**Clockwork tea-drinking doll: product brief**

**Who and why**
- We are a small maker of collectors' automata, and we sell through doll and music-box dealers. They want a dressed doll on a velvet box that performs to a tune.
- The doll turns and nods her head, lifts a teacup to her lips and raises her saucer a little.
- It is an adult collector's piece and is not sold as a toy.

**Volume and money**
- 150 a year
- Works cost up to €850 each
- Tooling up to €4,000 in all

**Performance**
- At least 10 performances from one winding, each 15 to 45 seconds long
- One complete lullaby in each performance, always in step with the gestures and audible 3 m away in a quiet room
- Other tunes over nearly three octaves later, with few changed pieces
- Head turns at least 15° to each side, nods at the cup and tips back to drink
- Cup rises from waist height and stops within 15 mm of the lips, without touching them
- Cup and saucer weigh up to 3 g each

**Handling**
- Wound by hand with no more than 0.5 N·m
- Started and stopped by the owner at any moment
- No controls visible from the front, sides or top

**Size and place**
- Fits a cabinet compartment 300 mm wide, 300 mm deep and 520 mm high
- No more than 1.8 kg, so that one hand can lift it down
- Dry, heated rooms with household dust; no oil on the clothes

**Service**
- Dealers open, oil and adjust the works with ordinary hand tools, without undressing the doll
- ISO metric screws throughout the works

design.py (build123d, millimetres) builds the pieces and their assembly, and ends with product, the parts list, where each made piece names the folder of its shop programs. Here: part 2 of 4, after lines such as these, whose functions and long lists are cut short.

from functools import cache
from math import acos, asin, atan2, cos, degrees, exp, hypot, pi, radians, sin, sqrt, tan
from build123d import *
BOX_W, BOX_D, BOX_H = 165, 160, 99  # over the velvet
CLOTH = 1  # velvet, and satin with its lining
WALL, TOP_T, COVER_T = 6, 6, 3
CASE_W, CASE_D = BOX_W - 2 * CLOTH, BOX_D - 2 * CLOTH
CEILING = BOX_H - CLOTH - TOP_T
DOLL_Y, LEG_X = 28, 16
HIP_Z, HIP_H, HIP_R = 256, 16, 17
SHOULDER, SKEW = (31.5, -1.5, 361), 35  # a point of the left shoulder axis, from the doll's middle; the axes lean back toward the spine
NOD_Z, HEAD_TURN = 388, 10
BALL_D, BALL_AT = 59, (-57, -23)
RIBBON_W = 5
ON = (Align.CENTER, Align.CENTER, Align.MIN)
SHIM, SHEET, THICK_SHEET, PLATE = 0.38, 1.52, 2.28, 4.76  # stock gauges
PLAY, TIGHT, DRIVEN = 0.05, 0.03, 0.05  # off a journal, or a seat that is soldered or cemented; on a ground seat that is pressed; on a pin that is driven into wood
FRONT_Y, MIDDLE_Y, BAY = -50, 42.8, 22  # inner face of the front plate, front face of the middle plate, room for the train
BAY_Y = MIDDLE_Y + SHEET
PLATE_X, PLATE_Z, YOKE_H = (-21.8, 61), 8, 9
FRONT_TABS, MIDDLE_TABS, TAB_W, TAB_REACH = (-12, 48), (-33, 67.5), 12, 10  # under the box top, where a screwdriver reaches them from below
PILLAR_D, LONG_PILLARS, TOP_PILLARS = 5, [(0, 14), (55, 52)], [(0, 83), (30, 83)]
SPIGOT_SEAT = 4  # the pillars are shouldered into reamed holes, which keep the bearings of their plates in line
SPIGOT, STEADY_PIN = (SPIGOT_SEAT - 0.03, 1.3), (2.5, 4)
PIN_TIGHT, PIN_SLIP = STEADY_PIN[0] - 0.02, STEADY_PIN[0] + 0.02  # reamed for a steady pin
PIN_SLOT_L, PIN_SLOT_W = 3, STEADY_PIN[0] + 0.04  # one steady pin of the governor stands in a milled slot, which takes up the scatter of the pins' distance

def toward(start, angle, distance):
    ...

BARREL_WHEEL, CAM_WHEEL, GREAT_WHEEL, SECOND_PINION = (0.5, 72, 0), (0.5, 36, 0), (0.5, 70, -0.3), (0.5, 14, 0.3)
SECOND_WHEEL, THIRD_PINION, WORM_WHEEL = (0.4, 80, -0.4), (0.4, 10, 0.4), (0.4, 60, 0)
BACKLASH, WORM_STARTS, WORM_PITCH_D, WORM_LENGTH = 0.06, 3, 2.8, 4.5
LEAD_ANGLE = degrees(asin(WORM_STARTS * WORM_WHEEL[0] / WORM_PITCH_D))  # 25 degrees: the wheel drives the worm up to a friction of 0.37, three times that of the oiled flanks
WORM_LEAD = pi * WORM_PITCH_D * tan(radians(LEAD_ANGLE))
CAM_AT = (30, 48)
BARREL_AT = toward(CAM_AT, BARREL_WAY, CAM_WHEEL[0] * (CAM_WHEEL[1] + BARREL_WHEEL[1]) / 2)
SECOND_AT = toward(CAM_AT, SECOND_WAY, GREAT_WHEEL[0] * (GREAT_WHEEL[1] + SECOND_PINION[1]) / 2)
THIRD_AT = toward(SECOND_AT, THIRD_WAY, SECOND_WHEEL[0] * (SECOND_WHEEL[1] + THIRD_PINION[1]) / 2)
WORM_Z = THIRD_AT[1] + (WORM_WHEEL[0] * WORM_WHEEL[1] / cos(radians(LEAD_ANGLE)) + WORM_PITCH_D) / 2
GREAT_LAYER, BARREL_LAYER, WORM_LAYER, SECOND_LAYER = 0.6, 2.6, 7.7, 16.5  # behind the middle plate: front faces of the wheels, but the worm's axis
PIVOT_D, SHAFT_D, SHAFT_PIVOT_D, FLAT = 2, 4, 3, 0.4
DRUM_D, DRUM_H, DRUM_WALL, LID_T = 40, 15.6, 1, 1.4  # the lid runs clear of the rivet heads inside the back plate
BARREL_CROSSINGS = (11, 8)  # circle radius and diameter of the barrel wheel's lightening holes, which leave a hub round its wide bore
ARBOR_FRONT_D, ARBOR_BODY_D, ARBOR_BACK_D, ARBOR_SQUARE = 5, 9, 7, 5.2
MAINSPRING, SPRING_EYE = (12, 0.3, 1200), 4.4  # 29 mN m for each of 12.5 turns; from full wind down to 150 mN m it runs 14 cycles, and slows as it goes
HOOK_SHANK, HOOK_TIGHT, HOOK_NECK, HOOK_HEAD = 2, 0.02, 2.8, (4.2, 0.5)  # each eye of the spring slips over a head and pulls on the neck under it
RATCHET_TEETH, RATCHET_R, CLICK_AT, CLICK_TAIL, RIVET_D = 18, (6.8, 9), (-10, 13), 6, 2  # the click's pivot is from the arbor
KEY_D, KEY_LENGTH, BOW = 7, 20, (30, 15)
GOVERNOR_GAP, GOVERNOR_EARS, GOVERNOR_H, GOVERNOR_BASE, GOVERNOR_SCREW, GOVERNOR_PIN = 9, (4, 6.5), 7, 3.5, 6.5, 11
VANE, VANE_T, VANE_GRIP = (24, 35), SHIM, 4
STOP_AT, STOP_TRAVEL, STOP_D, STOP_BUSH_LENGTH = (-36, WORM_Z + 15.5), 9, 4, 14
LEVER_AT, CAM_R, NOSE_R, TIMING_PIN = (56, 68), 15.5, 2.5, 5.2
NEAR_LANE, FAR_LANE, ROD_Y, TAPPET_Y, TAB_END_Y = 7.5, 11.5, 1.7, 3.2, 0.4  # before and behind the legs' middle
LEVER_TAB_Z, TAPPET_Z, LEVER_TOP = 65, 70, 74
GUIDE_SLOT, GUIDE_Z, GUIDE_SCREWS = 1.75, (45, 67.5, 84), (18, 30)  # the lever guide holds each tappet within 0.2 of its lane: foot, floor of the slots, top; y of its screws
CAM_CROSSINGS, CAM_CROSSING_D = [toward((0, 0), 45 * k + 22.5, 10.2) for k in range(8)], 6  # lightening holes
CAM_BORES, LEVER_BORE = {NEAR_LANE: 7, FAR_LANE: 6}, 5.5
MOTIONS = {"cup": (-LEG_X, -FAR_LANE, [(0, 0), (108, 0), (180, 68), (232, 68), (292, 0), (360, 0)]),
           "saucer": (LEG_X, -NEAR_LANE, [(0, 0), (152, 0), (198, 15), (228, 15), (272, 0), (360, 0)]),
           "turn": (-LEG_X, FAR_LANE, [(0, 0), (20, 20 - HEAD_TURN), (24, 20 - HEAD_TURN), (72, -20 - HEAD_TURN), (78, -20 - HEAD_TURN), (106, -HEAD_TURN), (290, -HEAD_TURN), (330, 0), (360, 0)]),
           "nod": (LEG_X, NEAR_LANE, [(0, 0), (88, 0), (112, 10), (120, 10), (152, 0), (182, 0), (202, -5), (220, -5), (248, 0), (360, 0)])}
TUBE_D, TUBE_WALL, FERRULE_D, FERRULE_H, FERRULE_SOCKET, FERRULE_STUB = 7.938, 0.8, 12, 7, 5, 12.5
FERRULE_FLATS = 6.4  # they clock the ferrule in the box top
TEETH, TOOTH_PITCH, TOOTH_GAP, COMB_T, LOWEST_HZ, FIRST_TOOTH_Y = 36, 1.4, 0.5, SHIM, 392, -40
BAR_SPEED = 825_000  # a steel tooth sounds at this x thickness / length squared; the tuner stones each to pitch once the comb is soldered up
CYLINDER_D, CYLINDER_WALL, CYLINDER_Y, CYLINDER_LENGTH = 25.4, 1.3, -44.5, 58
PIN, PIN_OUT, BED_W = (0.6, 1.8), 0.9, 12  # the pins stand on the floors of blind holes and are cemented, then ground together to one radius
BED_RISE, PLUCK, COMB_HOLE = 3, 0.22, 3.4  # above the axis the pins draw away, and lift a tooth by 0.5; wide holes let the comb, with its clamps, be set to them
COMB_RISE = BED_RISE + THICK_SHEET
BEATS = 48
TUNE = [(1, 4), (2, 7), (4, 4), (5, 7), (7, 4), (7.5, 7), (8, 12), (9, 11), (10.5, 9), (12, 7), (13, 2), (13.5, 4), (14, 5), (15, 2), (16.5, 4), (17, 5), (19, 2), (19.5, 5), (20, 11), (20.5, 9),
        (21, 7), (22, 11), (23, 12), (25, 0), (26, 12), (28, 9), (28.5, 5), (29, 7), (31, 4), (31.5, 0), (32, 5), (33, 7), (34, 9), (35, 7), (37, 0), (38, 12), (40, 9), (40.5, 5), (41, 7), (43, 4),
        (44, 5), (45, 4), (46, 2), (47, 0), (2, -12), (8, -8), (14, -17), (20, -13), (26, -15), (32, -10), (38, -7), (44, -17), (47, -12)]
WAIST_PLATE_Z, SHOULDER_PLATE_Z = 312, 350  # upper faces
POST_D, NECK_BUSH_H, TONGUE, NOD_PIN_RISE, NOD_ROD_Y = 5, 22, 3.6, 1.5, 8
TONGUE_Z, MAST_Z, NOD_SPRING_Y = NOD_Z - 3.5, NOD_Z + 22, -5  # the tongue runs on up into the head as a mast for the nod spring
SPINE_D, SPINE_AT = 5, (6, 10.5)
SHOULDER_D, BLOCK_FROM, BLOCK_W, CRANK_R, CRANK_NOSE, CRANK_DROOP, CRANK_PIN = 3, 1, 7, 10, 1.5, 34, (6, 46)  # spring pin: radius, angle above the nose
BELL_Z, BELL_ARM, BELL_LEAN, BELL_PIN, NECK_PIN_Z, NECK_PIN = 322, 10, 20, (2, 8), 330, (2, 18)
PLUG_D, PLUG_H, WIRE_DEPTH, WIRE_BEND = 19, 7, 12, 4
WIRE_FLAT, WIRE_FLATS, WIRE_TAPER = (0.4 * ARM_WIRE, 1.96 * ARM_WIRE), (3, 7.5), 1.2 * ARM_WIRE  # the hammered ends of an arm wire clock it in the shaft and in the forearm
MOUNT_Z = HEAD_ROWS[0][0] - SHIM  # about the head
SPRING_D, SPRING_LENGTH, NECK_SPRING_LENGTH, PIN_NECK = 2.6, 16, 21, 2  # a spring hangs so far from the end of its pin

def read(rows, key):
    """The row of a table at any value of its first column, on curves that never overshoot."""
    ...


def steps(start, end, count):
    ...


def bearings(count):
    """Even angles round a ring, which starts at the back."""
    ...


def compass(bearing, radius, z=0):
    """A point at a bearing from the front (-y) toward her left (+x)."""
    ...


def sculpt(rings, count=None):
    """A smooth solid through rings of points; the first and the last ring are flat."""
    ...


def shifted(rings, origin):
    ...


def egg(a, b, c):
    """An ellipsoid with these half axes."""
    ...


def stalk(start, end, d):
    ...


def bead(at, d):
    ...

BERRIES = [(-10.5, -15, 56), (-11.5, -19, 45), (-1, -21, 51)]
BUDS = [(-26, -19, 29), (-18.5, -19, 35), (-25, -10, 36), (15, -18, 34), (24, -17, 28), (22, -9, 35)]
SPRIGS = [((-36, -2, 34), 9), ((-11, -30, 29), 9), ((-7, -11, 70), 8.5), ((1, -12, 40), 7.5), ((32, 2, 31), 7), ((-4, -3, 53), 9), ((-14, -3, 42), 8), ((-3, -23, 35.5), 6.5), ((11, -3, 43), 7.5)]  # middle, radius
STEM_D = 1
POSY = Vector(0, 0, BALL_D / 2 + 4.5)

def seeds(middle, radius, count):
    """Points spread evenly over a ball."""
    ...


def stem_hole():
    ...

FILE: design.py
def make_berry():
    with BuildPart() as berry:
        Sphere(4.4)
        add([bead(p, 2.6) for p in seeds((0, 0, 0), 4.3, 22)])
        add(stem_hole(), mode=Mode.SUBTRACT)
    return berry.part


def make_bud():
    with BuildPart() as bud:
        add(egg(3.4, 3.4, 5.4))
        add(stem_hole(), mode=Mode.SUBTRACT)
    return bud.part


def seed(length):
    return turned([(0, 1.5), (0.4, 1.5), (0.4, length - 3), (1.3, length - 1.9), (1.3, length - 0.8), (0.6, length), (0, length)])


def make_posy():
    """Dried heads of seeds and florist's wires, bound together on the neck of the ball."""
    with BuildPart() as posy:
        with Locations((0, 0, BALL_D / 2 + 2.5)):
            Cone(5, 4, 4, align=ON)
        add([stalk(POSY + (Vector(end) - POSY).normalized() * 2, end, STEM_D) for end in BERRIES + BUDS + [middle for middle, _ in SPRIGS]])
        for middle, radius in SPRIGS:
            add(bead(middle, 0.8 * radius))
            add([Location(Plane(middle, z_dir=way)) * seed(radius * (1 - 0.11 * (k % 3))) for k, way in enumerate(seeds((0, 0, 0), 1, 26))])
    return posy.part


# The ribbons: x, y, height, and the bearing that the face looks toward. Behind the ball each hangs in a bight that lets the arm rise
BIGHT = [(-17, 157.2), (-12, 155.8), (-3.5, 152), (5, 143.5), (11, 135), (15.5, 135), (16, 143), (8, 163), (-6, 178), (-17, 187)]  # y, height
RIBBON = [*((-60, y, z, 0) for y, z in BIGHT), (-61, -23, 204, 0), (-64, -28, 222, -30), (-67, -31, 245, -65), (-67, -32, 272, -50), (-60, -28, 300, -20), (-52, -20.6, 321, -15), (-43, -11, 331, -20), (-35, 2.6, 334.6, 15)]
RIBBON_BACK = [*((-54, y, z, 0) for y, z in BIGHT[:-2]), (-54.5, -9, 178, 0), (-55, -20, 186, 0), (-58, -27, 204, 0), (-61, -31, 222, 20), (-58.5, -33, 245, 0), (-54, -29, 270, -30), (-48, -21, 289, -50),
               (-46, -15, 298, -50)]


def strand(rows):
    table = [(k, *row) for k, row in enumerate(rows)]
    rings = []
    for k in steps(0, len(rows) - 1, 4 * len(rows)):
        *at, bearing = read(table, k)
        way = (Vector(read(table, k + 0.1)[:3]) - Vector(read(table, k - 0.1)[:3])).normalized()
        face = compass(bearing + 90, 1).cross(way).normalized()
        rings.append([Vector(at) + way.cross(face) * (RIBBON_W / 2 * cos(radians(b))) - face * (0.3 * sin(radians(b))) for b in bearings(8)])
    return sculpt(shifted(rings, RIBBON[0][:3]), 130)


def make_front_ribbon():
    with BuildPart() as ribbon:
        add(strand(RIBBON))
    return ribbon.part


def make_back_ribbon():
    with BuildPart() as ribbon:
        add(strand(RIBBON_BACK))
    return ribbon.part


def turned(profile):
    """A solid of revolution about z from its half section of (radius, z)."""
    with BuildPart() as part:
        with BuildSketch(Plane.XZ):
            Polygon(*profile, align=None)
        revolve(axis=Axis.Z)
    return part.part


def stepped(*lands, bore=0, edge=0.2):
    """The half section of a shaft or bush from its lands of (diameter, length), with both ends broken."""
    points, z = [], 0
    for d, length in lands:
        points += [(d / 2, z), (d / 2, z + length)]
        z += length
    first, last = lands[0][0] / 2, lands[-1][0] / 2
    return [(bore / 2, 0), (first - edge, 0), (first, edge), *points[1:-1], (last, z - edge), (last - edge, z), (bore / 2, z)]


def bored(at, way, d, depth, thread=0):
    """A drilled hole with its point; the first part is at the thread's diameter if it is tapped (diameter, depth)."""
    mouth = [(thread[0] / 2, 0), (thread[0] / 2, thread[1]), (d / 2, thread[1])] if thread else [(d / 2, 0)]
    return Location(Plane(at, z_dir=way)) * turned([(0, 0), *mouth, (d / 2, depth), (0, depth + 0.3 * d)])


TAP_DRILL = {2: 1.6, 2.5: 2.05, 3: 2.5, 4: 3.3}


def tapped(at, way, size, depth):
    return bored(at, way, TAP_DRILL[size], depth + 0.7 * size, (size, depth))


def gear_outline(module, teeth, shift, helix=0):
    """Involute teeth of 20 degrees, the first on +x."""
    pitch, pressure = module * teeth / 2 / cos(radians(helix)), atan2(tan(radians(20)), cos(radians(helix)))
    base, tip, root = pitch * cos(pressure), pitch + module * (1 + shift), pitch - module * (1.25 - shift)
    involute = lambda a: tan(a) - a
    half = lambda r: degrees(((pi / 2 + 2 * shift * tan(radians(20))) * module / cos(radians(helix)) - BACKLASH) / 2 / pitch + involute(pressure) - involute(acos(min(base / r, 1))))
    low, edges = max(root, base), []
    for k in range(teeth):
        at = lambda r, side, tooth=k: Vector(toward((0, 0), 360 * tooth / teeth + side * half(r), r))
        for side in (-1, 1):
            edges.append(Edge.make_three_point_arc(at(low, side), at((2 * low + tip) / 3, side), at(tip, side)))
            if low > root:
                edges.append(Edge.make_line(at(root, side), at(low, side)))
        edges += [Edge.make_line(at(tip, -1), at(tip, 1)), Edge.make_line(at(root, 1), at(root, -1, k + 1))]
    return Face(Wire(edges))


def tip_d(module, teeth, shift, helix=0):
    return module * (teeth / cos(radians(helix)) + 2 + 2 * shift)


def cut_teeth(wheel, start, width):
    """What the hob takes from a blank."""
    with BuildPart() as gaps:
        with BuildSketch(Plane.XY.offset(start)):
            Circle(tip_d(*wheel) / 2 + 1)
            add(gear_outline(*wheel), mode=Mode.SUBTRACT)
        extrude(amount=width)
    return gaps.part


def crossings(d):
    """The five lightening holes of a wheel: radius of their circle, and their diameter."""
    return round(0.27 * d, 1), round(0.25 * d, 1)


def wheel(teeth, bore, thickness, helix=0, holes=None):
    circle, d = holes or crossings(tip_d(*teeth))
    with BuildPart() as part:
        twist = degrees(thickness * tan(radians(helix)) / (teeth[0] * teeth[1] / 2 / cos(radians(helix))))
        if helix:
            add(Solid.extrude_linear_with_rotation(gear_outline(*teeth, helix), (0, 0, 0), (0, 0, thickness), twist))
        else:
            extrude(gear_outline(*teeth), thickness, dir=(0, 0, 1))
        Hole(bore / 2, 2 * thickness)
        with PolarLocations(circle, 5):
            Hole(d / 2, 2 * thickness)
    return part.part


def bent_wire(corners, d, radius):
    with BuildPart() as part:
        with BuildLine() as path:
            FilletPolyline(*corners, radius=radius)
        with BuildSketch(Plane(corners[0], z_dir=Vector(corners[1]) - Vector(corners[0]))):
            Circle(d / 2)
        sweep(path=path.line)
    return part.part


def flange(x, width, foot, reach, side):
    """A tab that leaves the edge y = foot of a sheet on the XY plane through a bend of one thickness, and runs to z = reach. side: 1 if the sheet lies below that edge, -1 above it."""
    way, face = (1, SHEET) if reach > 0 else (-1, 0)
    centre = (foot, face + way * SHEET)
    with BuildPart() as tab:
        with BuildSketch(Plane.YZ.offset(x - width / 2)):
            with Locations(centre):
                Circle(2 * SHEET)
                Circle(SHEET, mode=Mode.SUBTRACT)
                Rectangle(2 * SHEET, 2 * SHEET, align=(Align.MIN if side > 0 else Align.MAX, Align.MAX if way > 0 else Align.MIN), mode=Mode.INTERSECT)
            with Locations((foot + side * 1.5 * SHEET, (centre[1] + reach) / 2)):
                Rectangle(SHEET, abs(reach - centre[1]))
        extrude(amount=width)
    return tab.part


def solve(miss, low, high):
    """Where a function that rises from low to high passes zero."""
    for _ in range(40):
        low, high = ((low + high) / 2, high) if miss((low + high) / 2) < 0 else (low, (low + high) / 2)
    return low


# ================================================================ Box
REBATE, WALL_H, BLOCK = WALL / 2, BOX_H - 2 * CLOTH, (12, 24, 12)
INNER_W, INNER_D = CASE_W - 2 * WALL, CASE_D - 2 * WALL
BLOCKS = [(side * (INNER_W - BLOCK[0]) / 2, y) for side, y in ((1, 12), (1, -50), (-1, 50), (-1, -50))]  # clear of the motor on its way out
MOTOR_SCREWS = [(x, y - TAB_REACH) for tabs, y in ((FRONT_TABS, FRONT_Y - SHEET), (MIDDLE_TABS, MIDDLE_Y)) for x in tabs]
NUT_D, NUT_HEAD_D, NUT_H = 5, 8, TOP_T - 0.3
MOTOR_NUT = [(1.5, 0), ((NUT_D - PLAY) / 2, 0), ((NUT_D - PLAY) / 2, NUT_H - (NUT_HEAD_D - NUT_D + PLAY) / 2), (NUT_HEAD_D / 2 - 0.2, NUT_H - 0.2), (NUT_HEAD_D / 2 - 0.2, NUT_H), (1.5, NUT_H)]
KEY_HOLE, STOP_HOLE, SNIP = 9, 6.4, 0.4
CHEEK, CHEEK_Z = (WALL, 23, 84), 4.5  # thickness, depth and height: behind the velvet the cheeks and their hood reach 22, the key 20.2
VELVET_TOP_HOLES, VELVET_BACK_HOLES = [((x, DOLL_Y), FERRULE_D + 1) for x in (LEG_X, -LEG_X)], [(BARREL_AT, KEY_HOLE), (STOP_AT, 8)]


def wall(length, corners, holes=()):
    """Lying on its outside, with a rebate for the top and, if it takes the corners, for the side walls."""
    with BuildPart() as part:
        Box(length, WALL_H, WALL, align=(Align.CENTER, Align.MIN, Align.MIN))
        with BuildSketch(Plane.XY.offset(WALL)):
            with Locations((0, WALL_H - TOP_T / 2)):
                Rectangle(length, TOP_T)
            if corners:
                with Locations(*[(x * (length - WALL) / 2, WALL_H / 2) for x in (1, -1)]):
                    Rectangle(WALL, WALL_H)
        extrude(amount=-REBATE, mode=Mode.SUBTRACT)
        for (x, z), d in holes:
            with Locations((x, z - CLOTH, WALL)):
                Hole(d / 2)
    return part.part


def make_front_wall():
    return wall(CASE_W, True)


def make_back_wall():
    return wall(CASE_W, True, [(BARREL_AT, KEY_HOLE), (STOP_AT, STOP_HOLE)])


def make_side_wall():
    return wall(INNER_D + 2 * REBATE, False)


def top_sketch():
    with BuildSketch() as leg_hole:
        Circle(8.2 / 2)
        Rectangle(FERRULE_FLATS + 0.15, 10, mode=Mode.INTERSECT)
    with BuildSketch() as sketch:
        Rectangle(INNER_W + 2 * REBATE, INNER_D + 2 * REBATE)
        with Locations(*[(x, DOLL_Y) for x in (LEG_X, -LEG_X)]):
            add(leg_hole.sketch, mode=Mode.SUBTRACT)
    return sketch.sketch


def make_box_top():
    with BuildPart() as top:
        extrude(top_sketch(), TOP_T)
        with Locations(*[(x, y, TOP_T) for x, y in MOTOR_SCREWS]):
            CounterSinkHole(NUT_D / 2, NUT_HEAD_D / 2, counter_sink_angle=90)
    return top.part


def make_motor_nut():
    return turned(MOTOR_NUT)


SOUND_HOLES = (18, 6, 10)  # radius of their circle, number, diameter
COVER_HOLES = [(x, -y) for x, y in BLOCKS]  # the screw blocks as seen from below


def make_bottom_cover():
    with BuildPart() as cover:
        Box(INNER_W - 0.8, INNER_D - 0.8, COVER_T, align=ON)
        with Locations(*[(x, y, COVER_T) for x, y in COVER_HOLES]):
            CounterSinkHole(2.7 / 2, 5.1 / 2, counter_sink_angle=90)
        with PolarLocations(*SOUND_HOLES[:2]):
            Hole(SOUND_HOLES[2] / 2, 2 * COVER_T)
    return cover.part


def make_screw_block():
    with BuildPart() as block:
        Box(*BLOCK, align=ON)
        Hole(1.8 / 2, 2 * BLOCK[2])
    return block.part


def make_box_cheek():
    """One at each side of the box's back hides key and stop knob from the side."""
    with BuildPart() as cheek:
        Box(*CHEEK, align=ON)
    return cheek.part


def make_box_hood():
    """It lies across the cheeks, behind the velvet."""
    with BuildPart() as hood:
        Box(CASE_W, CHEEK[1] - CLOTH, WALL, align=ON)
    return hood.part


def velvet_section(width):
    """Over the top, down two walls, and turned under them."""
    with BuildSketch() as sketch:
        with Locations((0, BOX_H / 2)):
            RectangleRounded(width, BOX_H, 2 * CLOTH)
            RectangleRounded(width - 2 * CLOTH, WALL_H, CLOTH, mode=Mode.SUBTRACT)
        Rectangle(width - 2 * (CLOTH + WALL), 4 * CLOTH, mode=Mode.SUBTRACT)
    return sketch.sketch


def make_velvet():
    """A flat cross, folded down round the box: front and back lap over the edges of the sides, which are snipped to turn under between them."""
    with BuildPart() as sides:
        extrude(Plane.XZ * velvet_section(BOX_W), CASE_D / 2 - PLAY, both=True)
        for z, inset in ((0, CLOTH + WALL), (BOX_H, 2 * CLOTH)):
            with Locations((0, BOX_D / 2, z), (0, -BOX_D / 2, z)):
                Box(BOX_W, 2 * (inset + SNIP), 4 * CLOTH, mode=Mode.SUBTRACT)
    with BuildPart() as velvet:
        extrude(Plane.YZ * velvet_section(BOX_D), BOX_W / 2, both=True)
        with Locations((BOX_W / 2, 0, BOX_H), (-BOX_W / 2, 0, BOX_H)):
            Box(4 * CLOTH, BOX_D - 4 * CLOTH, 2 * CLOTH, mode=Mode.SUBTRACT)
        add(sides.part)
        for (x, y), d in VELVET_TOP_HOLES:
            add(stalk((x, y, BOX_H - 3), (x, y, BOX_H), d), mode=Mode.SUBTRACT)
        for (x, z), d in VELVET_BACK_HOLES:
            add(stalk((x, BOX_D / 2 - 3, z), (x, BOX_D / 2, z), d), mode=Mode.SUBTRACT)
        with Locations(*[(side * BOX_W / 2, BOX_D / 2, CHEEK_Z + CHEEK[2] / 2) for side in (1, -1)]):  # the cheeks are glued to bare wood
            Box(2 * (CHEEK[0] + CLOTH + PLAY), 2 * CLOTH + PLAY, CHEEK[2] + 2 * PLAY, mode=Mode.SUBTRACT)
    return velvet.part


# ================================================================ Motor frame: the plates lie in (x, height)
COMB_ANGLE = degrees(asin(COMB_RISE / (CYLINDER_D / 2 + PIN_OUT)))
COMB_TIP, BED_TOP = CAM_AT[0] - COMB_RISE / tan(radians(COMB_ANGLE)) + PLUCK, CAM_AT[1] + BED_RISE
CLICK_PIVOT = (BARREL_AT[0] + CLICK_AT[0], BARREL_AT[1] + CLICK_AT[1])
KEEPER_AT = toward(BARREL_AT, 270, RATCHET_R[1] + 1.9)  # the head of a second rivet keeps the ratchet on its square when the key is off
CLICK_HOOK = (CLICK_PIVOT[0] - 1.5, CLICK_PIVOT[1] + CLICK_TAIL)
CLICK_ANCHOR = (CLICK_HOOK[0] - SPRING_LENGTH - 1, CLICK_HOOK[1])
GOVERNOR_SCREWS, GOVERNOR_PINS = ([(THIRD_AT[0] + side * x, WORM_Z) for side in (1, -1)] for x in (GOVERNOR_SCREW, GOVERNOR_PIN))
PIN_SLOT_AT, PIN_HOLE_AT = GOVERNOR_PINS
PLATE_TOP = CEILING - 2 * SHEET
CLEAR = {2: 2.4, 2.5: 2.9, 3: 3.4}


def tooth(k):
    """Place along the cylinder, pitch, and x of the root."""
    hertz = LOWEST_HZ * 2 ** (k / 12)
    return FIRST_TOOTH_Y + k * TOOTH_PITCH, hertz, COMB_TIP - sqrt(BAR_SPEED * COMB_T / hertz)


BED_ENDS = [tooth(k)[2] - 0.3 for k in (-0.5, TEETH - 0.5)]  # x of the bed's edge at the front and at the back
BED_SCREWS = [[(edge - BED_W / 2 + x, BED_TOP - PLATE / 2) for x in (2.8, -2.8)] for edge in BED_ENDS]
# Each plate: holes that are cut (place, diameter), holes that are reamed, windows (middle, width, height)
PILLAR_SEATS = [(at, SPIGOT_SEAT) for at in LONG_PILLARS + TOP_PILLARS]
PIVOTS = [(SECOND_AT, PIVOT_D), (THIRD_AT, PIVOT_D)]
FRONT_PLATE = ([(at, CLEAR[2.5]) for at in [LEVER_AT, *BED_SCREWS[0]]], PILLAR_SEATS[:2] + [(CAM_AT, SHAFT_PIVOT_D)], [((15, 69), 70, 24), ((33, 26), 44, 26), ((-7, 29), 26, 20), ((7, 49), 26, 10.5)])
MIDDLE_PLATE = ([(at, CLEAR[2.5]) for at in [LEVER_AT, *BED_SCREWS[1], *GOVERNOR_SCREWS]],
                PILLAR_SEATS + PIVOTS + [(CAM_AT, SHAFT_D + 0.1), (BARREL_AT, ARBOR_FRONT_D), (PIN_HOLE_AT, PIN_SLIP)],
                [((17, 69), 66, 16), ((-6, 28), 21, 17), ((23, 25), 28, 23), ((47.5, 39.5), 17, 12), ((17, 51), 15, 11)])
BACK_PLATE = ([], PILLAR_SEATS + PIVOTS + [(CAM_AT, SHAFT_PIVOT_D), (BARREL_AT, ARBOR_BACK_D), (CLICK_ANCHOR, 2), (CLICK_PIVOT, RIVET_D), (KEEPER_AT, RIVET_D)],
              [((19, 67), 72, 22), ((-6, 28), 21, 17), ((19.5, 25), 21, 23)])


def plate_sketch(plan, tabs=(), left=PLATE_X[0]):
    """A yoke along the top reaches out to tabs that lie beyond its sides."""
    with BuildSketch() as sketch:
        with Locations(((left + PLATE_X[1]) / 2, (PLATE_Z + PLATE_TOP - SHEET) / 2)):
            RectangleRounded(PLATE_X[1] - left, PLATE_TOP - SHEET - PLATE_Z, 2)
        if tabs:
            with Locations((sum(tabs) / 2, PLATE_TOP - SHEET - YOKE_H / 2)):
                Rectangle(tabs[1] - tabs[0] + TAB_W, YOKE_H)
        for at, width, height in plan[2]:
            with Locations(at):
                RectangleRounded(width, height, 5, mode=Mode.SUBTRACT)
        for at, d in plan[0] + plan[1]:
            with Locations(at):
                Circle(d / 2, mode=Mode.SUBTRACT)
    return sketch.sketch


def motor_plate(plan, tabs=(), left=PLATE_X[0]):
    """Its tabs are bent toward the front (+z)."""
    screw = SHEET + TAB_REACH
    with BuildPart() as plate:
        extrude(plate_sketch(plan, tabs, left), SHEET)
        for x in tabs:
            with Locations((x, PLATE_TOP - SHEET / 2, 0)):
                Box(TAB_W, SHEET, SHEET, align=ON)
            add(flange(x, TAB_W, PLATE_TOP, screw + 5, 1))
            add(stalk((x, PLATE_TOP, screw), (x, CEILING, screw), CLEAR[3]), mode=Mode.SUBTRACT)
    return plate.part


FRONT_PLATE_LEFT = -26


def make_front_plate():
    return motor_plate(FRONT_PLATE, FRONT_TABS, FRONT_PLATE_LEFT)


def pin_slot_sketch(stock=0):
    with BuildSketch() as sketch:
        with Locations(PIN_SLOT_AT):
            SlotOverall(PIN_SLOT_L - 2 * stock, PIN_SLOT_W - 2 * stock)
    return sketch.sketch


def make_middle_plate():
    """A reamed hole places the governor; the flanks of a slot in line with it keep the worm at its depth in the wheel."""
    with BuildPart() as plate:
        add(motor_plate(MIDDLE_PLATE, MIDDLE_TABS))
        extrude(pin_slot_sketch(), SHEET, mode=Mode.SUBTRACT)
    return plate.part


def make_back_plate():
    return motor_plate(BACK_PLATE)


PILLAR_TAP, STUD, STUD_RELIEF = 7, 6, (1.9, 1.1)
SHORT_PILLAR, LONG_PILLAR = stepped(SPIGOT, (PILLAR_D, BAY), SPIGOT), stepped(SPIGOT, (PILLAR_D, MIDDLE_Y - FRONT_Y), STUD_RELIEF, (2.5, STUD - STUD_RELIEF[1]))
PIVOT_ROD, SPINE_PILLAR = stepped((SHAFT_D, MIDDLE_Y - FRONT_Y)), stepped((SPINE_D, WAIST_PLATE_Z - SHEET - HIP_Z - HIP_H))
CHEST_PILLAR, BELL_HOLE = stepped(SPIGOT, (SPINE_D, SHOULDER_PLATE_Z - SHEET - WAIST_PLATE_Z), SPIGOT), SPIGOT[1] + BELL_Z - WAIST_PLATE_Z


def pillar(profile, stud=False):
    with BuildPart() as part:
        add(turned(profile))
        add(tapped((0, 0, 0), (0, 0, 1), 2.5, PILLAR_TAP), mode=Mode.SUBTRACT)
        if not stud:
            add(tapped((0, 0, profile[-1][1]), (0, 0, -1), 2.5, PILLAR_TAP), mode=Mode.SUBTRACT)
    return part.part


def make_short_pillar():
    return pillar(SHORT_PILLAR)


def make_long_pillar():
    return pillar(LONG_PILLAR, stud=True)


def make_pivot_rod():
    return pillar(PIVOT_ROD)


# ================================================================ Barrel and winding: z runs back from the middle plate
WHEEL_BACK, WHEEL_SHOULDER = BARREL_LAYER + THICK_SHEET, (16, 0.6)  # the shoulder keeps the drum off the ends of the cam wheel's teeth
DRUM_Z = WHEEL_BACK + WHEEL_SHOULDER[1]
DRUM_END, DRUM_BORE, WHEEL_SEAT = DRUM_Z + DRUM_H, DRUM_D - 2 * DRUM_WALL, 10
LID_D, LID_Z = DRUM_BORE + 0.6, DRUM_END - LID_T
BARREL = [(ARBOR_FRONT_D / 2, 0.1), (4, 0.1), (4, BARREL_LAYER - 0.3), (WHEEL_SEAT / 2 - 0.3, BARREL_LAYER - 0.3), ((WHEEL_SEAT - PLAY) / 2, BARREL_LAYER), ((WHEEL_SEAT - PLAY) / 2, WHEEL_BACK),
          (WHEEL_SHOULDER[0] / 2, WHEEL_BACK), (WHEEL_SHOULDER[0] / 2, DRUM_Z), (DRUM_D / 2 - 0.3, DRUM_Z), (DRUM_D / 2, DRUM_Z + 0.3), (DRUM_D / 2, DRUM_END),
          (LID_D / 2, DRUM_END), (LID_D / 2, LID_Z), (DRUM_BORE / 2, LID_Z), (DRUM_BORE / 2, DRUM_Z + 1.5), (ARBOR_FRONT_D / 2, DRUM_Z + 1.5)]
BARREL_LID = stepped((LID_D + 0.08, LID_T), (10, BAY - DRUM_END - 0.1), bore=ARBOR_BACK_D)
COIL_Z = DRUM_Z + 2
HOOK_Z, ARBOR_SEAT, WALL_SEAT = COIL_Z + MAINSPRING[0] / 2, ARBOR_BODY_D / 2 - 0.25, DRUM_BORE / 2 - 0.05  # radii at which the necks of the hooks stand
ARBOR_HOOK_DEPTH, WALL_HOOK = 5, [(HOOK_NECK, 0.45), HOOK_HEAD]
ARBOR_HOOK = stepped((HOOK_SHANK + HOOK_TIGHT, ARBOR_HOOK_DEPTH), (HOOK_NECK, 0.65), HOOK_HEAD)
ARBOR_END = BAY + SHEET + 0.1 + THICK_SHEET
ARBOR = stepped((ARBOR_FRONT_D - PLAY, SHEET + DRUM_Z + 1.6), (ARBOR_BODY_D, LID_Z - DRUM_Z - 1.7), (ARBOR_BACK_D - PLAY, ARBOR_END - LID_Z + 0.1))
KEY_STUD, KEY_TAP, BELL_STUD = 6.5, 8, 4  # each thread ends in a relief

KEY_STEM = stepped((4, KEY_STUD - 1.5), (3.1, 1.5), (KEY_D, KEY_LENGTH), edge=0.45)
PEENED, RIVET_SHOULDER = (3.2, 0.4), [(3 - PLAY, THICK_SHEET + 0.25), (7, 1)]
CLICK_RIVET = stepped(PEENED, (RIVET_D - PLAY, SHEET), *RIVET_SHOULDER)
BARREL_HOOK = stepped(PEENED, (HOOK_SHANK - PLAY, DRUM_D / 2 - WALL_SEAT), *WALL_HOOK)
BELL_SCREW = stepped((2, BELL_STUD - 1.2), (1.5, 1.2), (3 - PLAY, SHEET + 0.1), (5, 1.5), edge=0.25)
RATCHET_ROOT, CLICK_NOSE_R = 0.42, 7.65  # radius in the roots; how near the arbor the click reaches
SCREW_SLOT, BOW_GRIP = (0.8, 0.5), 5


def make_barrel():
    with BuildPart() as barrel:
        add(turned(BARREL))
        add(stalk((DRUM_BORE / 2 - 1, 0, HOOK_Z), (DRUM_D / 2 + 1, 0, HOOK_Z), HOOK_SHANK), mode=Mode.SUBTRACT)
    return barrel.part


def make_barrel_hook():
    return turned(BARREL_HOOK)


def make_arbor_hook():
    return turned(ARBOR_HOOK)


def make_barrel_lid():
    return turned(BARREL_LID)


def make_barrel_wheel():
    return wheel(BARREL_WHEEL, WHEEL_SEAT, THICK_SHEET, holes=BARREL_CROSSINGS)


def make_mainspring():
    """Half wound, as half circles; each end is annealed, and has an eye that lies against the neck of its hook on +x."""
    width, thick, length = MAINSPRING
    inner, outer, over_hook, tail = ARBOR_BODY_D / 2 + 0.02, DRUM_BORE / 2 - thick - 0.02, 1.4, 5
    turns = round(length / pi / (inner + outer))
    radii = [inner, inner, *steps(inner + over_hook, outer - over_hook, 2 * turns - 3), outer, outer]
    eye = (SPRING_EYE - HOOK_NECK) / 2
    with BuildPart() as spring:
        with BuildSketch():
            with BuildLine():
                for off in (0, thick):
                    for k in range(2 * turns):
                        a, b = (radii[k] + off) * (-1) ** k, -(radii[k + 1] + off) * (-1) ** k
                        ThreePointArc((a, 0), ((a + b) / 2, (a - b) / 2), (b, 0))
                for r, way in ((inner, -1), (outer, 1)):
                    Line(*[CenterArc((0, 0), r + off, 0, way * degrees(tail / r)).vertices().sort_by(Axis.X)[0] for off in (0, thick)])
            make_face()
        extrude(amount=width, dir=(0, 0, 1))
        add([stalk((0, eye, width / 2), (inner + 0.45, eye, width / 2), SPRING_EYE), stalk((outer - 0.6, -eye, width / 2), (DRUM_D / 2, -eye, width / 2), SPRING_EYE)], mode=Mode.SUBTRACT)
    return spring.part


def make_arbor():
    top = ARBOR[-1][1]
    with BuildPart() as arbor:
        add(turned(ARBOR))
        with Locations((ARBOR_SEAT + 1, 0, SHEET + HOOK_Z)):
            Box(2, ARBOR_BODY_D, 3.2, mode=Mode.SUBTRACT)
        add(stalk((-ARBOR_BODY_D, 0, SHEET + HOOK_Z), (ARBOR_BODY_D, 0, SHEET + HOOK_Z), HOOK_SHANK), mode=Mode.SUBTRACT)
        with BuildSketch(Plane.XY.offset(top)):
            Circle(ARBOR_BACK_D)
            Rectangle(ARBOR_SQUARE - PLAY, ARBOR_SQUARE - PLAY, mode=Mode.SUBTRACT)
        extrude(amount=-THICK_SHEET, mode=Mode.SUBTRACT)
        add(tapped((0, 0, top), (0, 0, -1), 4, KEY_TAP), mode=Mode.SUBTRACT)
    return arbor.part


def ratchet_sketch():
    with BuildSketch() as sketch:
        Polygon(*[toward((0, 0), 180 + 360 * k / RATCHET_TEETH + lead, r) for k in range(RATCHET_TEETH) for lead, r in ((0, RATCHET_R[0]), (0, RATCHET_R[1]), (2.5, RATCHET_R[1]))], align=None)
        fillet([v for v in sketch.vertices() if hypot(v.X, v.Y) < RATCHET_R[0] + 0.1], RATCHET_ROOT)
    return sketch.sketch


def make_ratchet():
    with BuildPart() as ratchet:
        with BuildSketch():
            add(ratchet_sketch())
            Rectangle(ARBOR_SQUARE, ARBOR_SQUARE, mode=Mode.SUBTRACT)
        extrude(amount=THICK_SHEET)
    return ratchet.part


def click_sketch():
    nose, drop = -CLICK_NOSE_R - CLICK_AT[0], 0.02 - CLICK_AT[1]
    with BuildSketch() as sketch:
        Polygon((nose, drop), (nose, drop + 0.4), (0.7, drop + 3), (2.4, 0), (1.5, CLICK_TAIL + 1.8), (-1.5, CLICK_TAIL + 1.8), (-2.4, 0), (-0.8, drop), align=None)
        Circle(3.3)
    return sketch.sketch


def make_click():
    with BuildPart() as click:
        extrude(click_sketch(), THICK_SHEET, dir=(0, 0, 1))
        Hole(3 / 2, 2 * THICK_SHEET)
        with Locations((0, CLICK_TAIL)):
            Hole(1 / 2, 2 * THICK_SHEET)
    return click.part


def slotted(profile, width, depth):
    with BuildPart() as part:
        add(turned(profile))
        with Locations((0, 0, profile[-1][1])):
            Box(20, width, 2 * depth, mode=Mode.SUBTRACT)
    return part.part


def make_click_rivet():
    return turned(CLICK_RIVET)


def make_bell_screw():
    return slotted(BELL_SCREW, *SCREW_SLOT)


def make_key_stem():
    return slotted(KEY_STEM, 1.6, BOW_GRIP)


def make_key_bow():
    with BuildPart() as bow:
        with BuildSketch():
            SlotOverall(*BOW)
            with GridLocations(BOW[0] - BOW[1], 1, 2, 1):
                Circle(3.5, mode=Mode.SUBTRACT)
        extrude(amount=SHEET)
    return bow.part


# ================================================================ Train and governor
GREAT_SEAT, SECOND_SEAT, THIRD_SEAT, PINION_W, CAM_WHEEL_SCREW = 8, 3, 2.8, 3, 7.6
END_SHAKE, CAM_WHEEL_SEAT = 0.1, 3.4  # the cam wheel stands against a shoulder of the camshaft
CAM_WHEEL_BLANK = stepped((GREAT_SEAT - PLAY, SHEET), (11, BARREL_LAYER - GREAT_LAYER - SHEET), (tip_d(*CAM_WHEEL), THICK_SHEET), (9, 6), bore=CAM_WHEEL_SEAT)
SECOND_ARBOR = stepped((PIVOT_D - PLAY, SHEET + END_SHAKE), (3, 0.2), (tip_d(*SECOND_PINION), PINION_W), (4, SECOND_LAYER - PINION_W - 0.3), (SECOND_SEAT + TIGHT, SHEET),
                       (SECOND_SEAT - 0.2, BAY - SECOND_LAYER - SHEET - END_SHAKE), (PIVOT_D - PLAY, SHEET + END_SHAKE))
THIRD_PINION_Z = SECOND_LAYER + (SHEET - PINION_W) / 2
THIRD_TOPPING = 0.04  # off the tips of the third pinion, so that its hardened teeth keep a land
THIRD_ARBOR = stepped((PIVOT_D - PLAY, SHEET + END_SHAKE), (THIRD_SEAT - 0.3, WORM_LAYER - SHEET / 2 - END_SHAKE), (THIRD_SEAT + TIGHT, SHEET), (3.2, THIRD_PINION_Z - WORM_LAYER - SHEET / 2),
                      (tip_d(*THIRD_PINION) - 2 * THIRD_TOPPING, PINION_W), (3.2, BAY - THIRD_PINION_Z - PINION_W - END_SHAKE), (PIVOT_D - PLAY, SHEET + END_SHAKE))
WORM_D, WORM_ROOT_D, WORM_PIVOT = WORM_PITCH_D + 2 * WORM_WHEEL[0], WORM_PITCH_D - 2.5 * WORM_WHEEL[0], 3
WORM_PIVOTS, WORM_PLAY, WORM_POINT = (0.9, 1.4), 0.1, 0.35  # the short pivot ends in a point, which takes the thrust on the lapped face of the hard end screw
WORM_NECK = (1.7, GOVERNOR_GAP - WORM_LENGTH / 2 - END_SHAKE)
WORM_LANDS = [(WORM_PIVOTS[0], WORM_PIVOT + END_SHAKE), WORM_NECK, (WORM_D, WORM_LENGTH), WORM_NECK, (WORM_PIVOTS[1], END_SHAKE + GOVERNOR_EARS[0] + 1.5 + VANE_GRIP)]
WORM = stepped(*WORM_LANDS, edge=WORM_POINT)[:3] + stepped(*WORM_LANDS, edge=0.1)[3:]
WORM_FLANK = 22  # along the axis, which is 20 degrees square to the thread
WORM_GROOVE = WORM_LEAD / WORM_STARTS / 2 - (WORM_PITCH_D - WORM_ROOT_D) * tan(radians(WORM_FLANK)) + BACKLASH  # width at the root
GOVERNOR_BORE, END_SCREW_TAP, END_SCREW_DRILL, STEADY_DEPTH = 4, 4.2, 5, 3.5
GOVERNOR_BUSH = stepped((GOVERNOR_BORE - 0.03, GOVERNOR_EARS[0]), (5.5, 0.8), bore=WORM_PIVOTS[1] + WORM_PLAY)
STOP_GROOVE, STOP_TIP = 2.5, 2
STOP_ROD = stepped((2, STOP_TIP), (STOP_D - PLAY, 0.8), (3.2, 0.65), (STOP_D - PLAY, STOP_TRAVEL + 1.5), (STOP_GROOVE, 1.5), (STOP_D - PLAY, STOP_BUSH_LENGTH - 3), (9, 4))
STOP_BUSH = stepped((STOP_HOLE - 0.1, STOP_BUSH_LENGTH - 1), (9, 1), bore=STOP_D)
STOP_BUSH_Y = BOX_D / 2 + 1 - STOP_BUSH_LENGTH
CAM_SEAT_LENGTH = CAM_WHEEL_BLANK[-1][1] + 0.5
CAMSHAFT = stepped((SHAFT_PIVOT_D - PLAY, SHEET + END_SHAKE), (SHAFT_D, BAY_Y + GREAT_LAYER - FRONT_Y - END_SHAKE), (CAM_WHEEL_SEAT - 0.02, CAM_SEAT_LENGTH),
                   (CAM_WHEEL_SEAT - 0.1, BAY - GREAT_LAYER - CAM_SEAT_LENGTH - END_SHAKE), (SHAFT_PIVOT_D - PLAY, SHEET + END_SHAKE))
CYLINDER_SCREW = 2.4
SHAFT_FLATS = [(d / 2, y - FRONT_Y + SHEET) for d, y in ((SHAFT_D, CYLINDER_Y - CYLINDER_SCREW), (SHAFT_D, DOLL_Y), (CAM_WHEEL_SEAT, BAY_Y + CAM_WHEEL_SCREW))]


def make_camshaft():
    with BuildPart() as shaft:
        add(turned(CAMSHAFT))
        with Locations(*[(r, 0, z) for r, z in SHAFT_FLATS]):
            Box(2 * FLAT, SHAFT_D, 3.2, mode=Mode.SUBTRACT)
    return shaft.part


def make_cam_wheel():
    with BuildPart() as part:
        add(turned(CAM_WHEEL_BLANK))
        add(cut_teeth(CAM_WHEEL, BARREL_LAYER - GREAT_LAYER, THICK_SHEET), mode=Mode.SUBTRACT)
        add(stalk((0, 0, CAM_WHEEL_SCREW - GREAT_LAYER), (6, 0, CAM_WHEEL_SCREW - GREAT_LAYER), 2.5), mode=Mode.SUBTRACT)
    return part.part


def make_great_wheel():
    return wheel(GREAT_WHEEL, GREAT_SEAT, SHEET)


def make_second_arbor():
    with BuildPart() as arbor:
        add(turned(SECOND_ARBOR))
        add(cut_teeth(SECOND_PINION, SHEET + 0.3, PINION_W), mode=Mode.SUBTRACT)
    return arbor.part


def make_second_wheel():
    return wheel(SECOND_WHEEL, SECOND_SEAT, SHEET)


def make_third_arbor():
    with BuildPart() as arbor:
        add(turned(THIRD_ARBOR))
        add(cut_teeth(THIRD_PINION, SHEET + THIRD_PINION_Z, PINION_W), mode=Mode.SUBTRACT)
    return arbor.part


def make_worm_wheel():
    return wheel(WORM_WHEEL, THIRD_SEAT, SHEET, LEAD_ANGLE)


def make_worm():
    """Three right-handed starts; z runs from the point toward the vane."""
    middle, deep = WORM_PIVOT + GOVERNOR_GAP, (WORM_D - WORM_ROOT_D) / 2 + 0.2
    with BuildPart() as groove:
        with BuildLine() as turn:
            Helix(WORM_LEAD, WORM_LEAD, WORM_PITCH_D / 2)
        with BuildSketch(Plane.XZ):
            Polygon(*[(WORM_ROOT_D / 2 + h, side * (WORM_GROOVE / 2 + h * tan(radians(WORM_FLANK)))) for h, side in ((0, 1), (0, -1), (deep, -1), (deep, 1))], align=None)
        sweep(path=turn.line, is_frenet=True)
    with BuildPart() as worm:
        add(turned(WORM))
        for start in range(WORM_STARTS):
            for k in (-1, 0):
                add(Pos(0, 0, middle + k * WORM_LEAD) * Rot(0, 0, 360 * start / WORM_STARTS) * groove.part, mode=Mode.SUBTRACT)
        with Locations((0, 0, WORM[-1][1])):
            Box(0.4, 4, 2 * VANE_GRIP, mode=Mode.SUBTRACT)
    return worm.part


def make_vane():
    with BuildPart() as vane:
        with BuildSketch():
            RectangleRounded(*VANE, 3)
        extrude(amount=VANE_T)
    return vane.part


def make_governor_bracket():
    """It stands on the middle plate, with the worm along x."""
    left, right = -GOVERNOR_GAP - GOVERNOR_EARS[0], GOVERNOR_GAP + GOVERNOR_EARS[1]
    with BuildPart() as bracket:
        with Locations(((left + right) / 2, 0, 0)):
            Box(right - left, GOVERNOR_H, WORM_LAYER + GOVERNOR_H / 2, align=ON)
        with Locations((0, 0, GOVERNOR_BASE)):
            Box(2 * GOVERNOR_GAP, GOVERNOR_H, 20, align=ON, mode=Mode.SUBTRACT)
        with GridLocations(2 * GOVERNOR_SCREW, 1, 2, 1):
            Hole(2.5 / 2, GOVERNOR_BASE)
        for start, end, d in ((left, 0, GOVERNOR_BORE), (0, right, WORM_PIVOTS[0] + WORM_PLAY)):
            add(stalk((start, 0, WORM_LAYER), (end, 0, WORM_LAYER), d), mode=Mode.SUBTRACT)
        add(bored((right, 0, WORM_LAYER), (-1, 0, 0), TAP_DRILL[2.5], END_SCREW_DRILL, (2.5, END_SCREW_TAP)), mode=Mode.SUBTRACT)
        add([bored((side * GOVERNOR_PIN, 0, 0), (0, 0, 1), PIN_TIGHT, STEADY_DEPTH) for side in (1, -1)], mode=Mode.SUBTRACT)
    return bracket.part


def make_governor_bush():
    return turned(GOVERNOR_BUSH)


def make_stop_rod():
    return turned(STOP_ROD)


def make_stop_bush():
    return turned(STOP_BUSH)


# ================================================================ Cams and levers
BELL_AT, BELL_Y = (-SPINE_AT[0], BELL_Z), SPINE_AT[1] - SPINE_D / 2 - 0.05  # the back face of the bell crank
NOSE_AT = (CAM_AT[0] - LEVER_AT[0], CAM_AT[1] + CAM_R + NOSE_R - LEVER_AT[1])  # from the lever's pivot


def bell_angle(turn):
    """How far the bell crank has rocked from level, pin upward, when the head is turned so far from straight ahead."""
    pin_x = min(-y * tan(radians(turn)) for y in (BELL_Y, BELL_Y - SHEET))
    reach = NECK_PIN[0] / 2 / cos(radians(turn)) + CRANK_NOSE

    def miss(angle):
        along, across, _ = Vector(pin_x - BELL_AT[0], NECK_PIN_Z - BELL_Z).rotate(Axis.Z, BELL_LEAN + angle - 90)
        return across + sqrt(max(reach ** 2 - max(along - BELL_ARM, 0) ** 2, 0))

    return solve(miss, -25, 25)


def rod_lift(name, angle):
    if name == "turn":
        return BELL_ARM * (sin(radians(bell_angle(HEAD_TURN + angle))) - sin(radians(bell_angle(HEAD_TURN))))
    if name == "nod":
        return NOD_ROD_Y * tan(radians(angle)) - (NOD_PIN_RISE - MOUNT_Z) * (1 / cos(radians(angle)) - 1)
    return CRANK_R * (sin(radians(angle - CRANK_DROOP)) + sin(radians(CRANK_DROOP)))


def lever_angle(name, angle):
    return degrees(atan2(rod_lift(name, angle), LEVER_AT[0] - MOTIONS[name][0]))


def cam_sketch(name):
    """The edge that the lever's nose follows, in arcs; the cam turns clockwise."""
    timing = MOTIONS[name][2]

    def nose(turn):
        swing = -lever_angle(name, read(timing, turn % 360)[0])
        return (Vector(NOSE_AT).rotate(Axis.Z, swing) + Vector(LEVER_AT) - Vector(CAM_AT)).rotate(Axis.Z, turn)

    edge = lambda turn: nose(turn) + (nose(turn + 0.2) - nose(turn - 0.2)).normalized().rotate(Axis.Z, 90) * NOSE_R
    with BuildSketch() as sketch:
        with BuildLine():
            for (start, low), (end, high) in zip(timing, timing[1:]):
                marks = steps(start, end, 2 if low == high else 7)
                for a, b in zip(marks, marks[1:]):
                    ThreePointArc(edge(a % 360), edge((a + b) / 2), edge(b % 360))
        make_face()
    return sketch.sketch


def cam(name):
    with BuildPart() as part:
        extrude(cam_sketch(name), THICK_SHEET, dir=(0, 0, 1))
        Hole(CAM_BORES[abs(MOTIONS[name][1])] / 2, 2 * THICK_SHEET)
        with Locations((-TIMING_PIN, 0)):
            Hole(2 / 2, 2 * THICK_SHEET)
        with Locations(*CAM_CROSSINGS):
            Hole(CAM_CROSSING_D / 2, 2 * THICK_SHEET)
    return part.part


def make_cup_cam():
    return cam("cup")


def make_saucer_cam():
    return cam("saucer")


def make_turn_cam():
    return cam("turn")


def make_nod_cam():
    return cam("nod")


CAM_SEATS = [(CAM_BORES[FAR_LANE] - PLAY, THICK_SHEET), (CAM_BORES[NEAR_LANE] - PLAY, FAR_LANE - NEAR_LANE)]
CAM_HUB = stepped(*CAM_SEATS, (14, 2 * NEAR_LANE - THICK_SHEET), *CAM_SEATS[::-1], bore=SHAFT_D)
LEVER_HUB = stepped((LEVER_BORE - PLAY, SHEET), (7.5, FAR_LANE - NEAR_LANE - SHEET - PLAY), bore=SHAFT_D + 0.1)
LEVER_SPACER = stepped((6.35, 2 * NEAR_LANE - SHEET - 2 * PLAY), bore=SHAFT_D + 0.1)
COLLAR_W, LEVER_TAB_W = 5, 8
TAPPET, TAPPET_THREAD, TAPPET_SLOT = stepped((2, 8), (5.6, 1.2)), 6.7, (0.4, 0.8)
COLLAR = stepped((9, COLLAR_W), bore=SHAFT_D + 0.1)
GUIDE_X, GUIDE_W, GUIDE_WINDOW = BED_ENDS[1] - BED_W - SHEET, 2 * (MIDDLE_Y - DOLL_Y), (22, 11)


def make_cam_hub():
    middle = CAM_HUB[-1][1] / 2
    with BuildPart() as hub:
        add(turned(CAM_HUB))
        add(stalk((0, 0, middle), (8, 0, middle), 3), mode=Mode.SUBTRACT)
        with Locations((-TIMING_PIN, 0, middle)):
            Hole(2 / 2, middle)
    return hub.part


def lever_sketch(name):
    """About the pivot, down to where the tappet's tab bends away; a short lever runs on as a finger into the guide."""
    tip, top, foot = MOTIONS[name][0] - LEVER_AT[0], LEVER_TOP - LEVER_AT[1], LEVER_TAB_Z + 2 * SHEET - LEVER_AT[1]
    (x, y), half = NOSE_AT, LEVER_TAB_W / 2
    with BuildSketch() as sketch:
        Polygon((0, -4), (0, 4), (-8, top + 1), (x, top + 3), (tip - half, top), (tip - half, foot), (tip + half, foot), (tip + half, 2.2), (x - NOSE_R - 1, 2.2), (x - NOSE_R, y), (x + NOSE_R, y),
                (x + NOSE_R + 1, 2.2), (-11, 2.2), align=None)
        Circle(4.8)
        if MOTIONS[name][0] > GUIDE_X:
            SlotCenterPoint(((tip + GUIDE_X - 1 - LEVER_AT[0]) / 2, (top + 2.2) / 2), (tip, (top + 2.2) / 2), top - 2.2)
        with Locations(NOSE_AT):
            Circle(NOSE_R)
    return sketch.sketch


def tappet_hole(name):
    """On the underside of a lever's tab."""
    leg, lane, _ = MOTIONS[name]
    return Vector(leg - LEVER_AT[0], LEVER_TAB_Z - LEVER_AT[1], SHEET / 2 + lane - TAPPET_Y * lane / abs(lane))


def lever(name):
    """Its tab reaches from its lane to the middle of the leg."""
    leg, lane, _ = MOTIONS[name]
    side, foot = (1 if lane > 0 else -1), LEVER_TAB_Z + 2 * SHEET - LEVER_AT[1]
    with BuildPart() as part:
        extrude(lever_sketch(name), SHEET, dir=(0, 0, 1))
        add(flange(leg - LEVER_AT[0], LEVER_TAB_W, foot, SHEET / 2 + lane - side * TAB_END_Y, -1))
        Hole(LEVER_BORE / 2, 2 * SHEET)
        add(stalk(tappet_hole(name), tappet_hole(name) + Vector(0, SHEET, 0), 2), mode=Mode.SUBTRACT)
    return part.part


def make_cup_lever():
    return lever("cup")


def make_saucer_lever():
    return lever("saucer")


def make_turn_lever():
    return lever("turn")


def make_nod_lever():
    return lever("nod")


def make_lever_guide():
    """A slot for each lever, in (y, height). It is screwed to the heel of the comb bed with its back edge against the middle plate."""
    foot, floor, top = GUIDE_Z
    with BuildPart() as guide:
        with BuildSketch() as sketch:
            with Locations((DOLL_Y, (foot + top) / 2)):
                Rectangle(GUIDE_W, top - foot)
            with Locations(*[(DOLL_Y + lane, top) for _, lane, _ in MOTIONS.values()]):
                Rectangle(GUIDE_SLOT, 2 * (top - floor), mode=Mode.SUBTRACT)
            chamfer(sketch.vertices().group_by(Axis.Y)[-1], 0.6)
            with Locations((DOLL_Y, floor - 4 - GUIDE_WINDOW[1] / 2)):
                RectangleRounded(*GUIDE_WINDOW, 3, mode=Mode.SUBTRACT)
            with Locations(*[(y, BED_TOP - PLATE / 2) for y in GUIDE_SCREWS]):
                Circle(CLEAR[2.5] / 2, mode=Mode.SUBTRACT)
        extrude(amount=SHEET)
    return guide.part


def make_tappet():
    """It is set from below by the slot in its tail."""
    with BuildPart() as tappet:
        add(turned(TAPPET))
        Box(4, TAPPET_SLOT[0], 2 * TAPPET_SLOT[1], mode=Mode.SUBTRACT)
    return tappet.part


def make_lever_hub():
    return turned(LEVER_HUB)


def make_lever_spacer():
    return turned(LEVER_SPACER)


def make_lever_collar():
    with BuildPart() as collar:
        add(turned(COLLAR))
        add(stalk((0, 0, COLLAR_W / 2), (6, 0, COLLAR_W / 2), 2.5), mode=Mode.SUBTRACT)
    return collar.part


# ================================================================ Music
CYLINDER_BORE = CYLINDER_D - 2 * CYLINDER_WALL
END_SEAT = (23.2, 1.5)  # bored in each end of the tube
CYLINDER = [*stepped((CYLINDER_D, CYLINDER_LENGTH), bore=END_SEAT[0]), *((d / 2, CYLINDER_LENGTH - END_SEAT[1]) for d in (END_SEAT[0], CYLINDER_BORE)), *((d / 2, END_SEAT[1]) for d in (CYLINDER_BORE, END_SEAT[0]))]
CYLINDER_END = stepped((9, 2 * CYLINDER_SCREW), (END_SEAT[0] - 0.03, END_SEAT[1]), bore=SHAFT_D)
PIN_HOLE = (PIN[0] + PLAY, PIN[1] - PIN_OUT)
COMB_Z = CAM_AT[1] + COMB_RISE
COMB_SCREWS, COMB_PINS = ([(tooth(k)[2] - 0.3 - BED_W / 2, tooth(k)[0]) for k in teeth] for teeth in ((3, 17.5, 32), (8, 27)))


def pin_planes():
    """Where each pin leaves the cylinder, whose z runs back from its front end; the comb is at -x."""
    ways = [(Vector(toward((0, 0), 180 + COMB_ANGLE - 360 * beat / BEATS, 1)), tooth(note + 17)[0] - CYLINDER_Y) for beat, note in TUNE]
    return [Plane(way * (CYLINDER_D / 2) + Vector(0, 0, z), z_dir=way) for way, z in ways]


def make_cylinder():
    with BuildPart() as cylinder:
        add(turned(CYLINDER))
        with Locations(*pin_planes()):
            add(bored((0, 0, 0), (0, 0, -1), *PIN_HOLE), mode=Mode.SUBTRACT)
    return cylinder.part


def make_music_pin():
    with BuildPart() as pin:
        Cylinder(PIN[0] / 2, PIN[1], align=ON)
    return pin.part


def make_cylinder_end():
    with BuildPart() as end:
        add(turned(CYLINDER_END))
        add(stalk((0, 0, CYLINDER_SCREW), (6, 0, CYLINDER_SCREW), 2.5), mode=Mode.SUBTRACT)
    return end.part


def root_line(back=0):
    """Three points of the arc that runs just behind the roots of the teeth."""
    return [(tooth(k)[2] - 0.3 - back, tooth(k)[0]) for k in (-0.5, TEETH / 2 - 0.5, TEETH - 0.5)]


def bed_sketch(front, back):
    with BuildSketch() as sketch:
        with BuildLine():
            edge, heel = root_line(), root_line(BED_W)
            ThreePointArc(*edge)
            ThreePointArc(*heel)
            for k, y in ((0, front), (2, back)):
                Polyline(edge[k], (edge[k][0], y), (heel[k][0], y), heel[k])
        make_face()
    return sketch.sketch


def comb_back():
    """Its front edge runs through the root of every tooth."""
    with BuildSketch() as sketch:
        with BuildLine():
            edge, heel = ([(tooth(k)[2] - back, tooth(k)[0]) for k in steps(-1.5, TEETH + 0.5, 9)] for back in (0, BED_W - 1))
            for line in (edge, heel):
                for k in range(0, 8, 2):
                    ThreePointArc(*line[k:k + 3])
            for k in (0, -1):
                Line(edge[k], heel[k])
        make_face()
    return sketch.sketch


def make_comb():
    with BuildPart() as comb:
        with BuildSketch():
            add(comb_back())
            for y, _, root in map(tooth, range(TEETH)):
                with Locations((COMB_TIP, y)):
                    Rectangle(COMB_TIP - root + 1, TOOTH_PITCH - TOOTH_GAP, align=(Align.MAX, Align.CENTER))
            for places, d in ((COMB_SCREWS, COMB_HOLE), (COMB_PINS, STEADY_PIN[0] + 0.1)):
                with Locations(*places):
                    Circle(d / 2, mode=Mode.SUBTRACT)
        extrude(amount=COMB_T, dir=(0, 0, 1))
    return comb.part


def make_comb_clamp():
    """One is pinned and soldered to each face of the comb as its rigid back, so that setting the comb on its bed leaves the length of the teeth alone."""
    with BuildPart() as clamp:
        extrude(comb_back(), THICK_SHEET, dir=(0, 0, 1))
        for places, d in ((COMB_SCREWS, COMB_HOLE), (COMB_PINS, PIN_TIGHT)):
            with Locations(*places):
                Hole(d / 2, 2 * THICK_SHEET)
    return clamp.part


def make_comb_bed():
    with BuildPart() as bed:
        extrude(bed_sketch(FRONT_Y, MIDDLE_Y), PLATE, dir=(0, 0, 1))
        with Locations(*COMB_SCREWS):
            Hole(2.5 / 2, PLATE + 1)
        for screws, y, way in zip(BED_SCREWS, (FRONT_Y, MIDDLE_Y), (1, -1)):
            for x, _ in screws:
                add(tapped((x, y, PLATE / 2), (0, way, 0), 2.5, PILLAR_TAP), mode=Mode.SUBTRACT)
        add([tapped((GUIDE_X + SHEET, y, PLATE / 2), (1, 0, 0), 2.5, PILLAR_TAP) for y in GUIDE_SCREWS], mode=Mode.SUBTRACT)
    return bed.part


# ================================================================ Frame of the figure
FERRULE_Z = CEILING + TOP_T - FERRULE_STUB
TUBE_Z = CEILING + TOP_T + FERRULE_H - FERRULE_SOCKET
FERRULE_TOP, FERRULE_GUIDE = FERRULE_STUB + FERRULE_H, 7
FERRULE_FLOOR = FERRULE_TOP - FERRULE_SOCKET
FUNNEL = [(2.2, FERRULE_FLOOR - FERRULE_GUIDE), (4.4, 0.3)]  # diameter and depth of two drills, whose points lead each rod into its guide
FERRULE = [*stepped((8, FERRULE_STUB), (FERRULE_D, FERRULE_H), edge=0.5)[:-1], (4, FERRULE_TOP), (4, FERRULE_FLOOR), (0, FERRULE_FLOOR)]
SPINES, CHEST_PILLARS = [(s * SPINE_AT[0], s * SPINE_AT[1]) for s in (1, -1)], [(-s * SPINE_AT[0], s * SPINE_AT[1]) for s in (1, -1)]
RODS = {name: (leg, ROD_Y if lane > 0 else -ROD_Y) for name, (leg, lane, _) in MOTIONS.items()}


def shoulder(side):
    """The frame of a shoulder (1 her left, -1 her right): z along the shaft toward the spine, x forward."""
    return Plane((side * SHOULDER[0], *SHOULDER[1:]), x_dir=(-side * sin(radians(SKEW)), -cos(radians(SKEW)), 0), z_dir=(-side * cos(radians(SKEW)), sin(radians(SKEW)), 0))


def by_shoulder(side, forward, along, up=0):
    return shoulder(side).from_local_coords((forward, 0, along)) + Vector(0, 0, up)


CRANK_Z = shoulder(1).to_local_coords(Vector(*RODS["saucer"], 0)).Z - PLATE / 2  # the crank lies over its rod
BLOCK_LENGTH, BLOCK_H = CRANK_Z - PLAY - BLOCK_FROM, SHOULDER[2] - SHOULDER_PLATE_Z
BLOCK_SCREWS = (2.1, BLOCK_LENGTH - 2.1)
CRANK_HUB, CRANK_PIN_LENGTH, SHAFT_HEAD = 3.6, 10, 7
WIRE_SLIT, WIRE_CUP = (WIRE_FLAT[0] + PLAY, 5.5), (4.1, 3)  # in the shaft's head: the slit takes the wire's flat, and the cup centres it and fills with solder
SHOULDER_SHAFT = stepped((6, SHAFT_HEAD), (SHOULDER_D - PLAY, BLOCK_LENGTH + 2 * PLAY + PLATE))
SHAFT_FROM = BLOCK_FROM - PLAY - SHAFT_HEAD
NECK_POST_Z, NECK_BORE = WAIST_PLATE_Z - SHEET - 2, 7
NECK_POST = stepped((3 - PLAY, 1.25), (2.3, 0.65), (3 - PLAY, SHEET + 0.1), (POST_D, MAST_Z - WAIST_PLATE_Z))
NECK_BUSH = stepped((NECK_BORE - PLAY, SHEET), (9, NECK_BUSH_H), bore=POST_D + 0.1)
PLUG_SLOT, NOD_PIN, PLUG_PIN_LENGTH, MAST_PIN_LENGTH = (-7.2, 4), (1.5, 16), 12, 8
NOD_SPRING_Z = NOD_Z + NOD_PIN_RISE + 0.8
MAST_PIN_Z = NOD_SPRING_Z + SPRING_LENGTH + 1.05
NECK_PLUG = stepped((PLUG_D, PLUG_H), edge=0.5)


def spring_ends(hook, way, length):
    """A spring that hangs on a pin of 2 at hook and slants down to a plate: its two ends, and its hole in the plate."""
    start = hook + way * 1.05
    end = start + way * length
    return start, end, end + way * 1.6
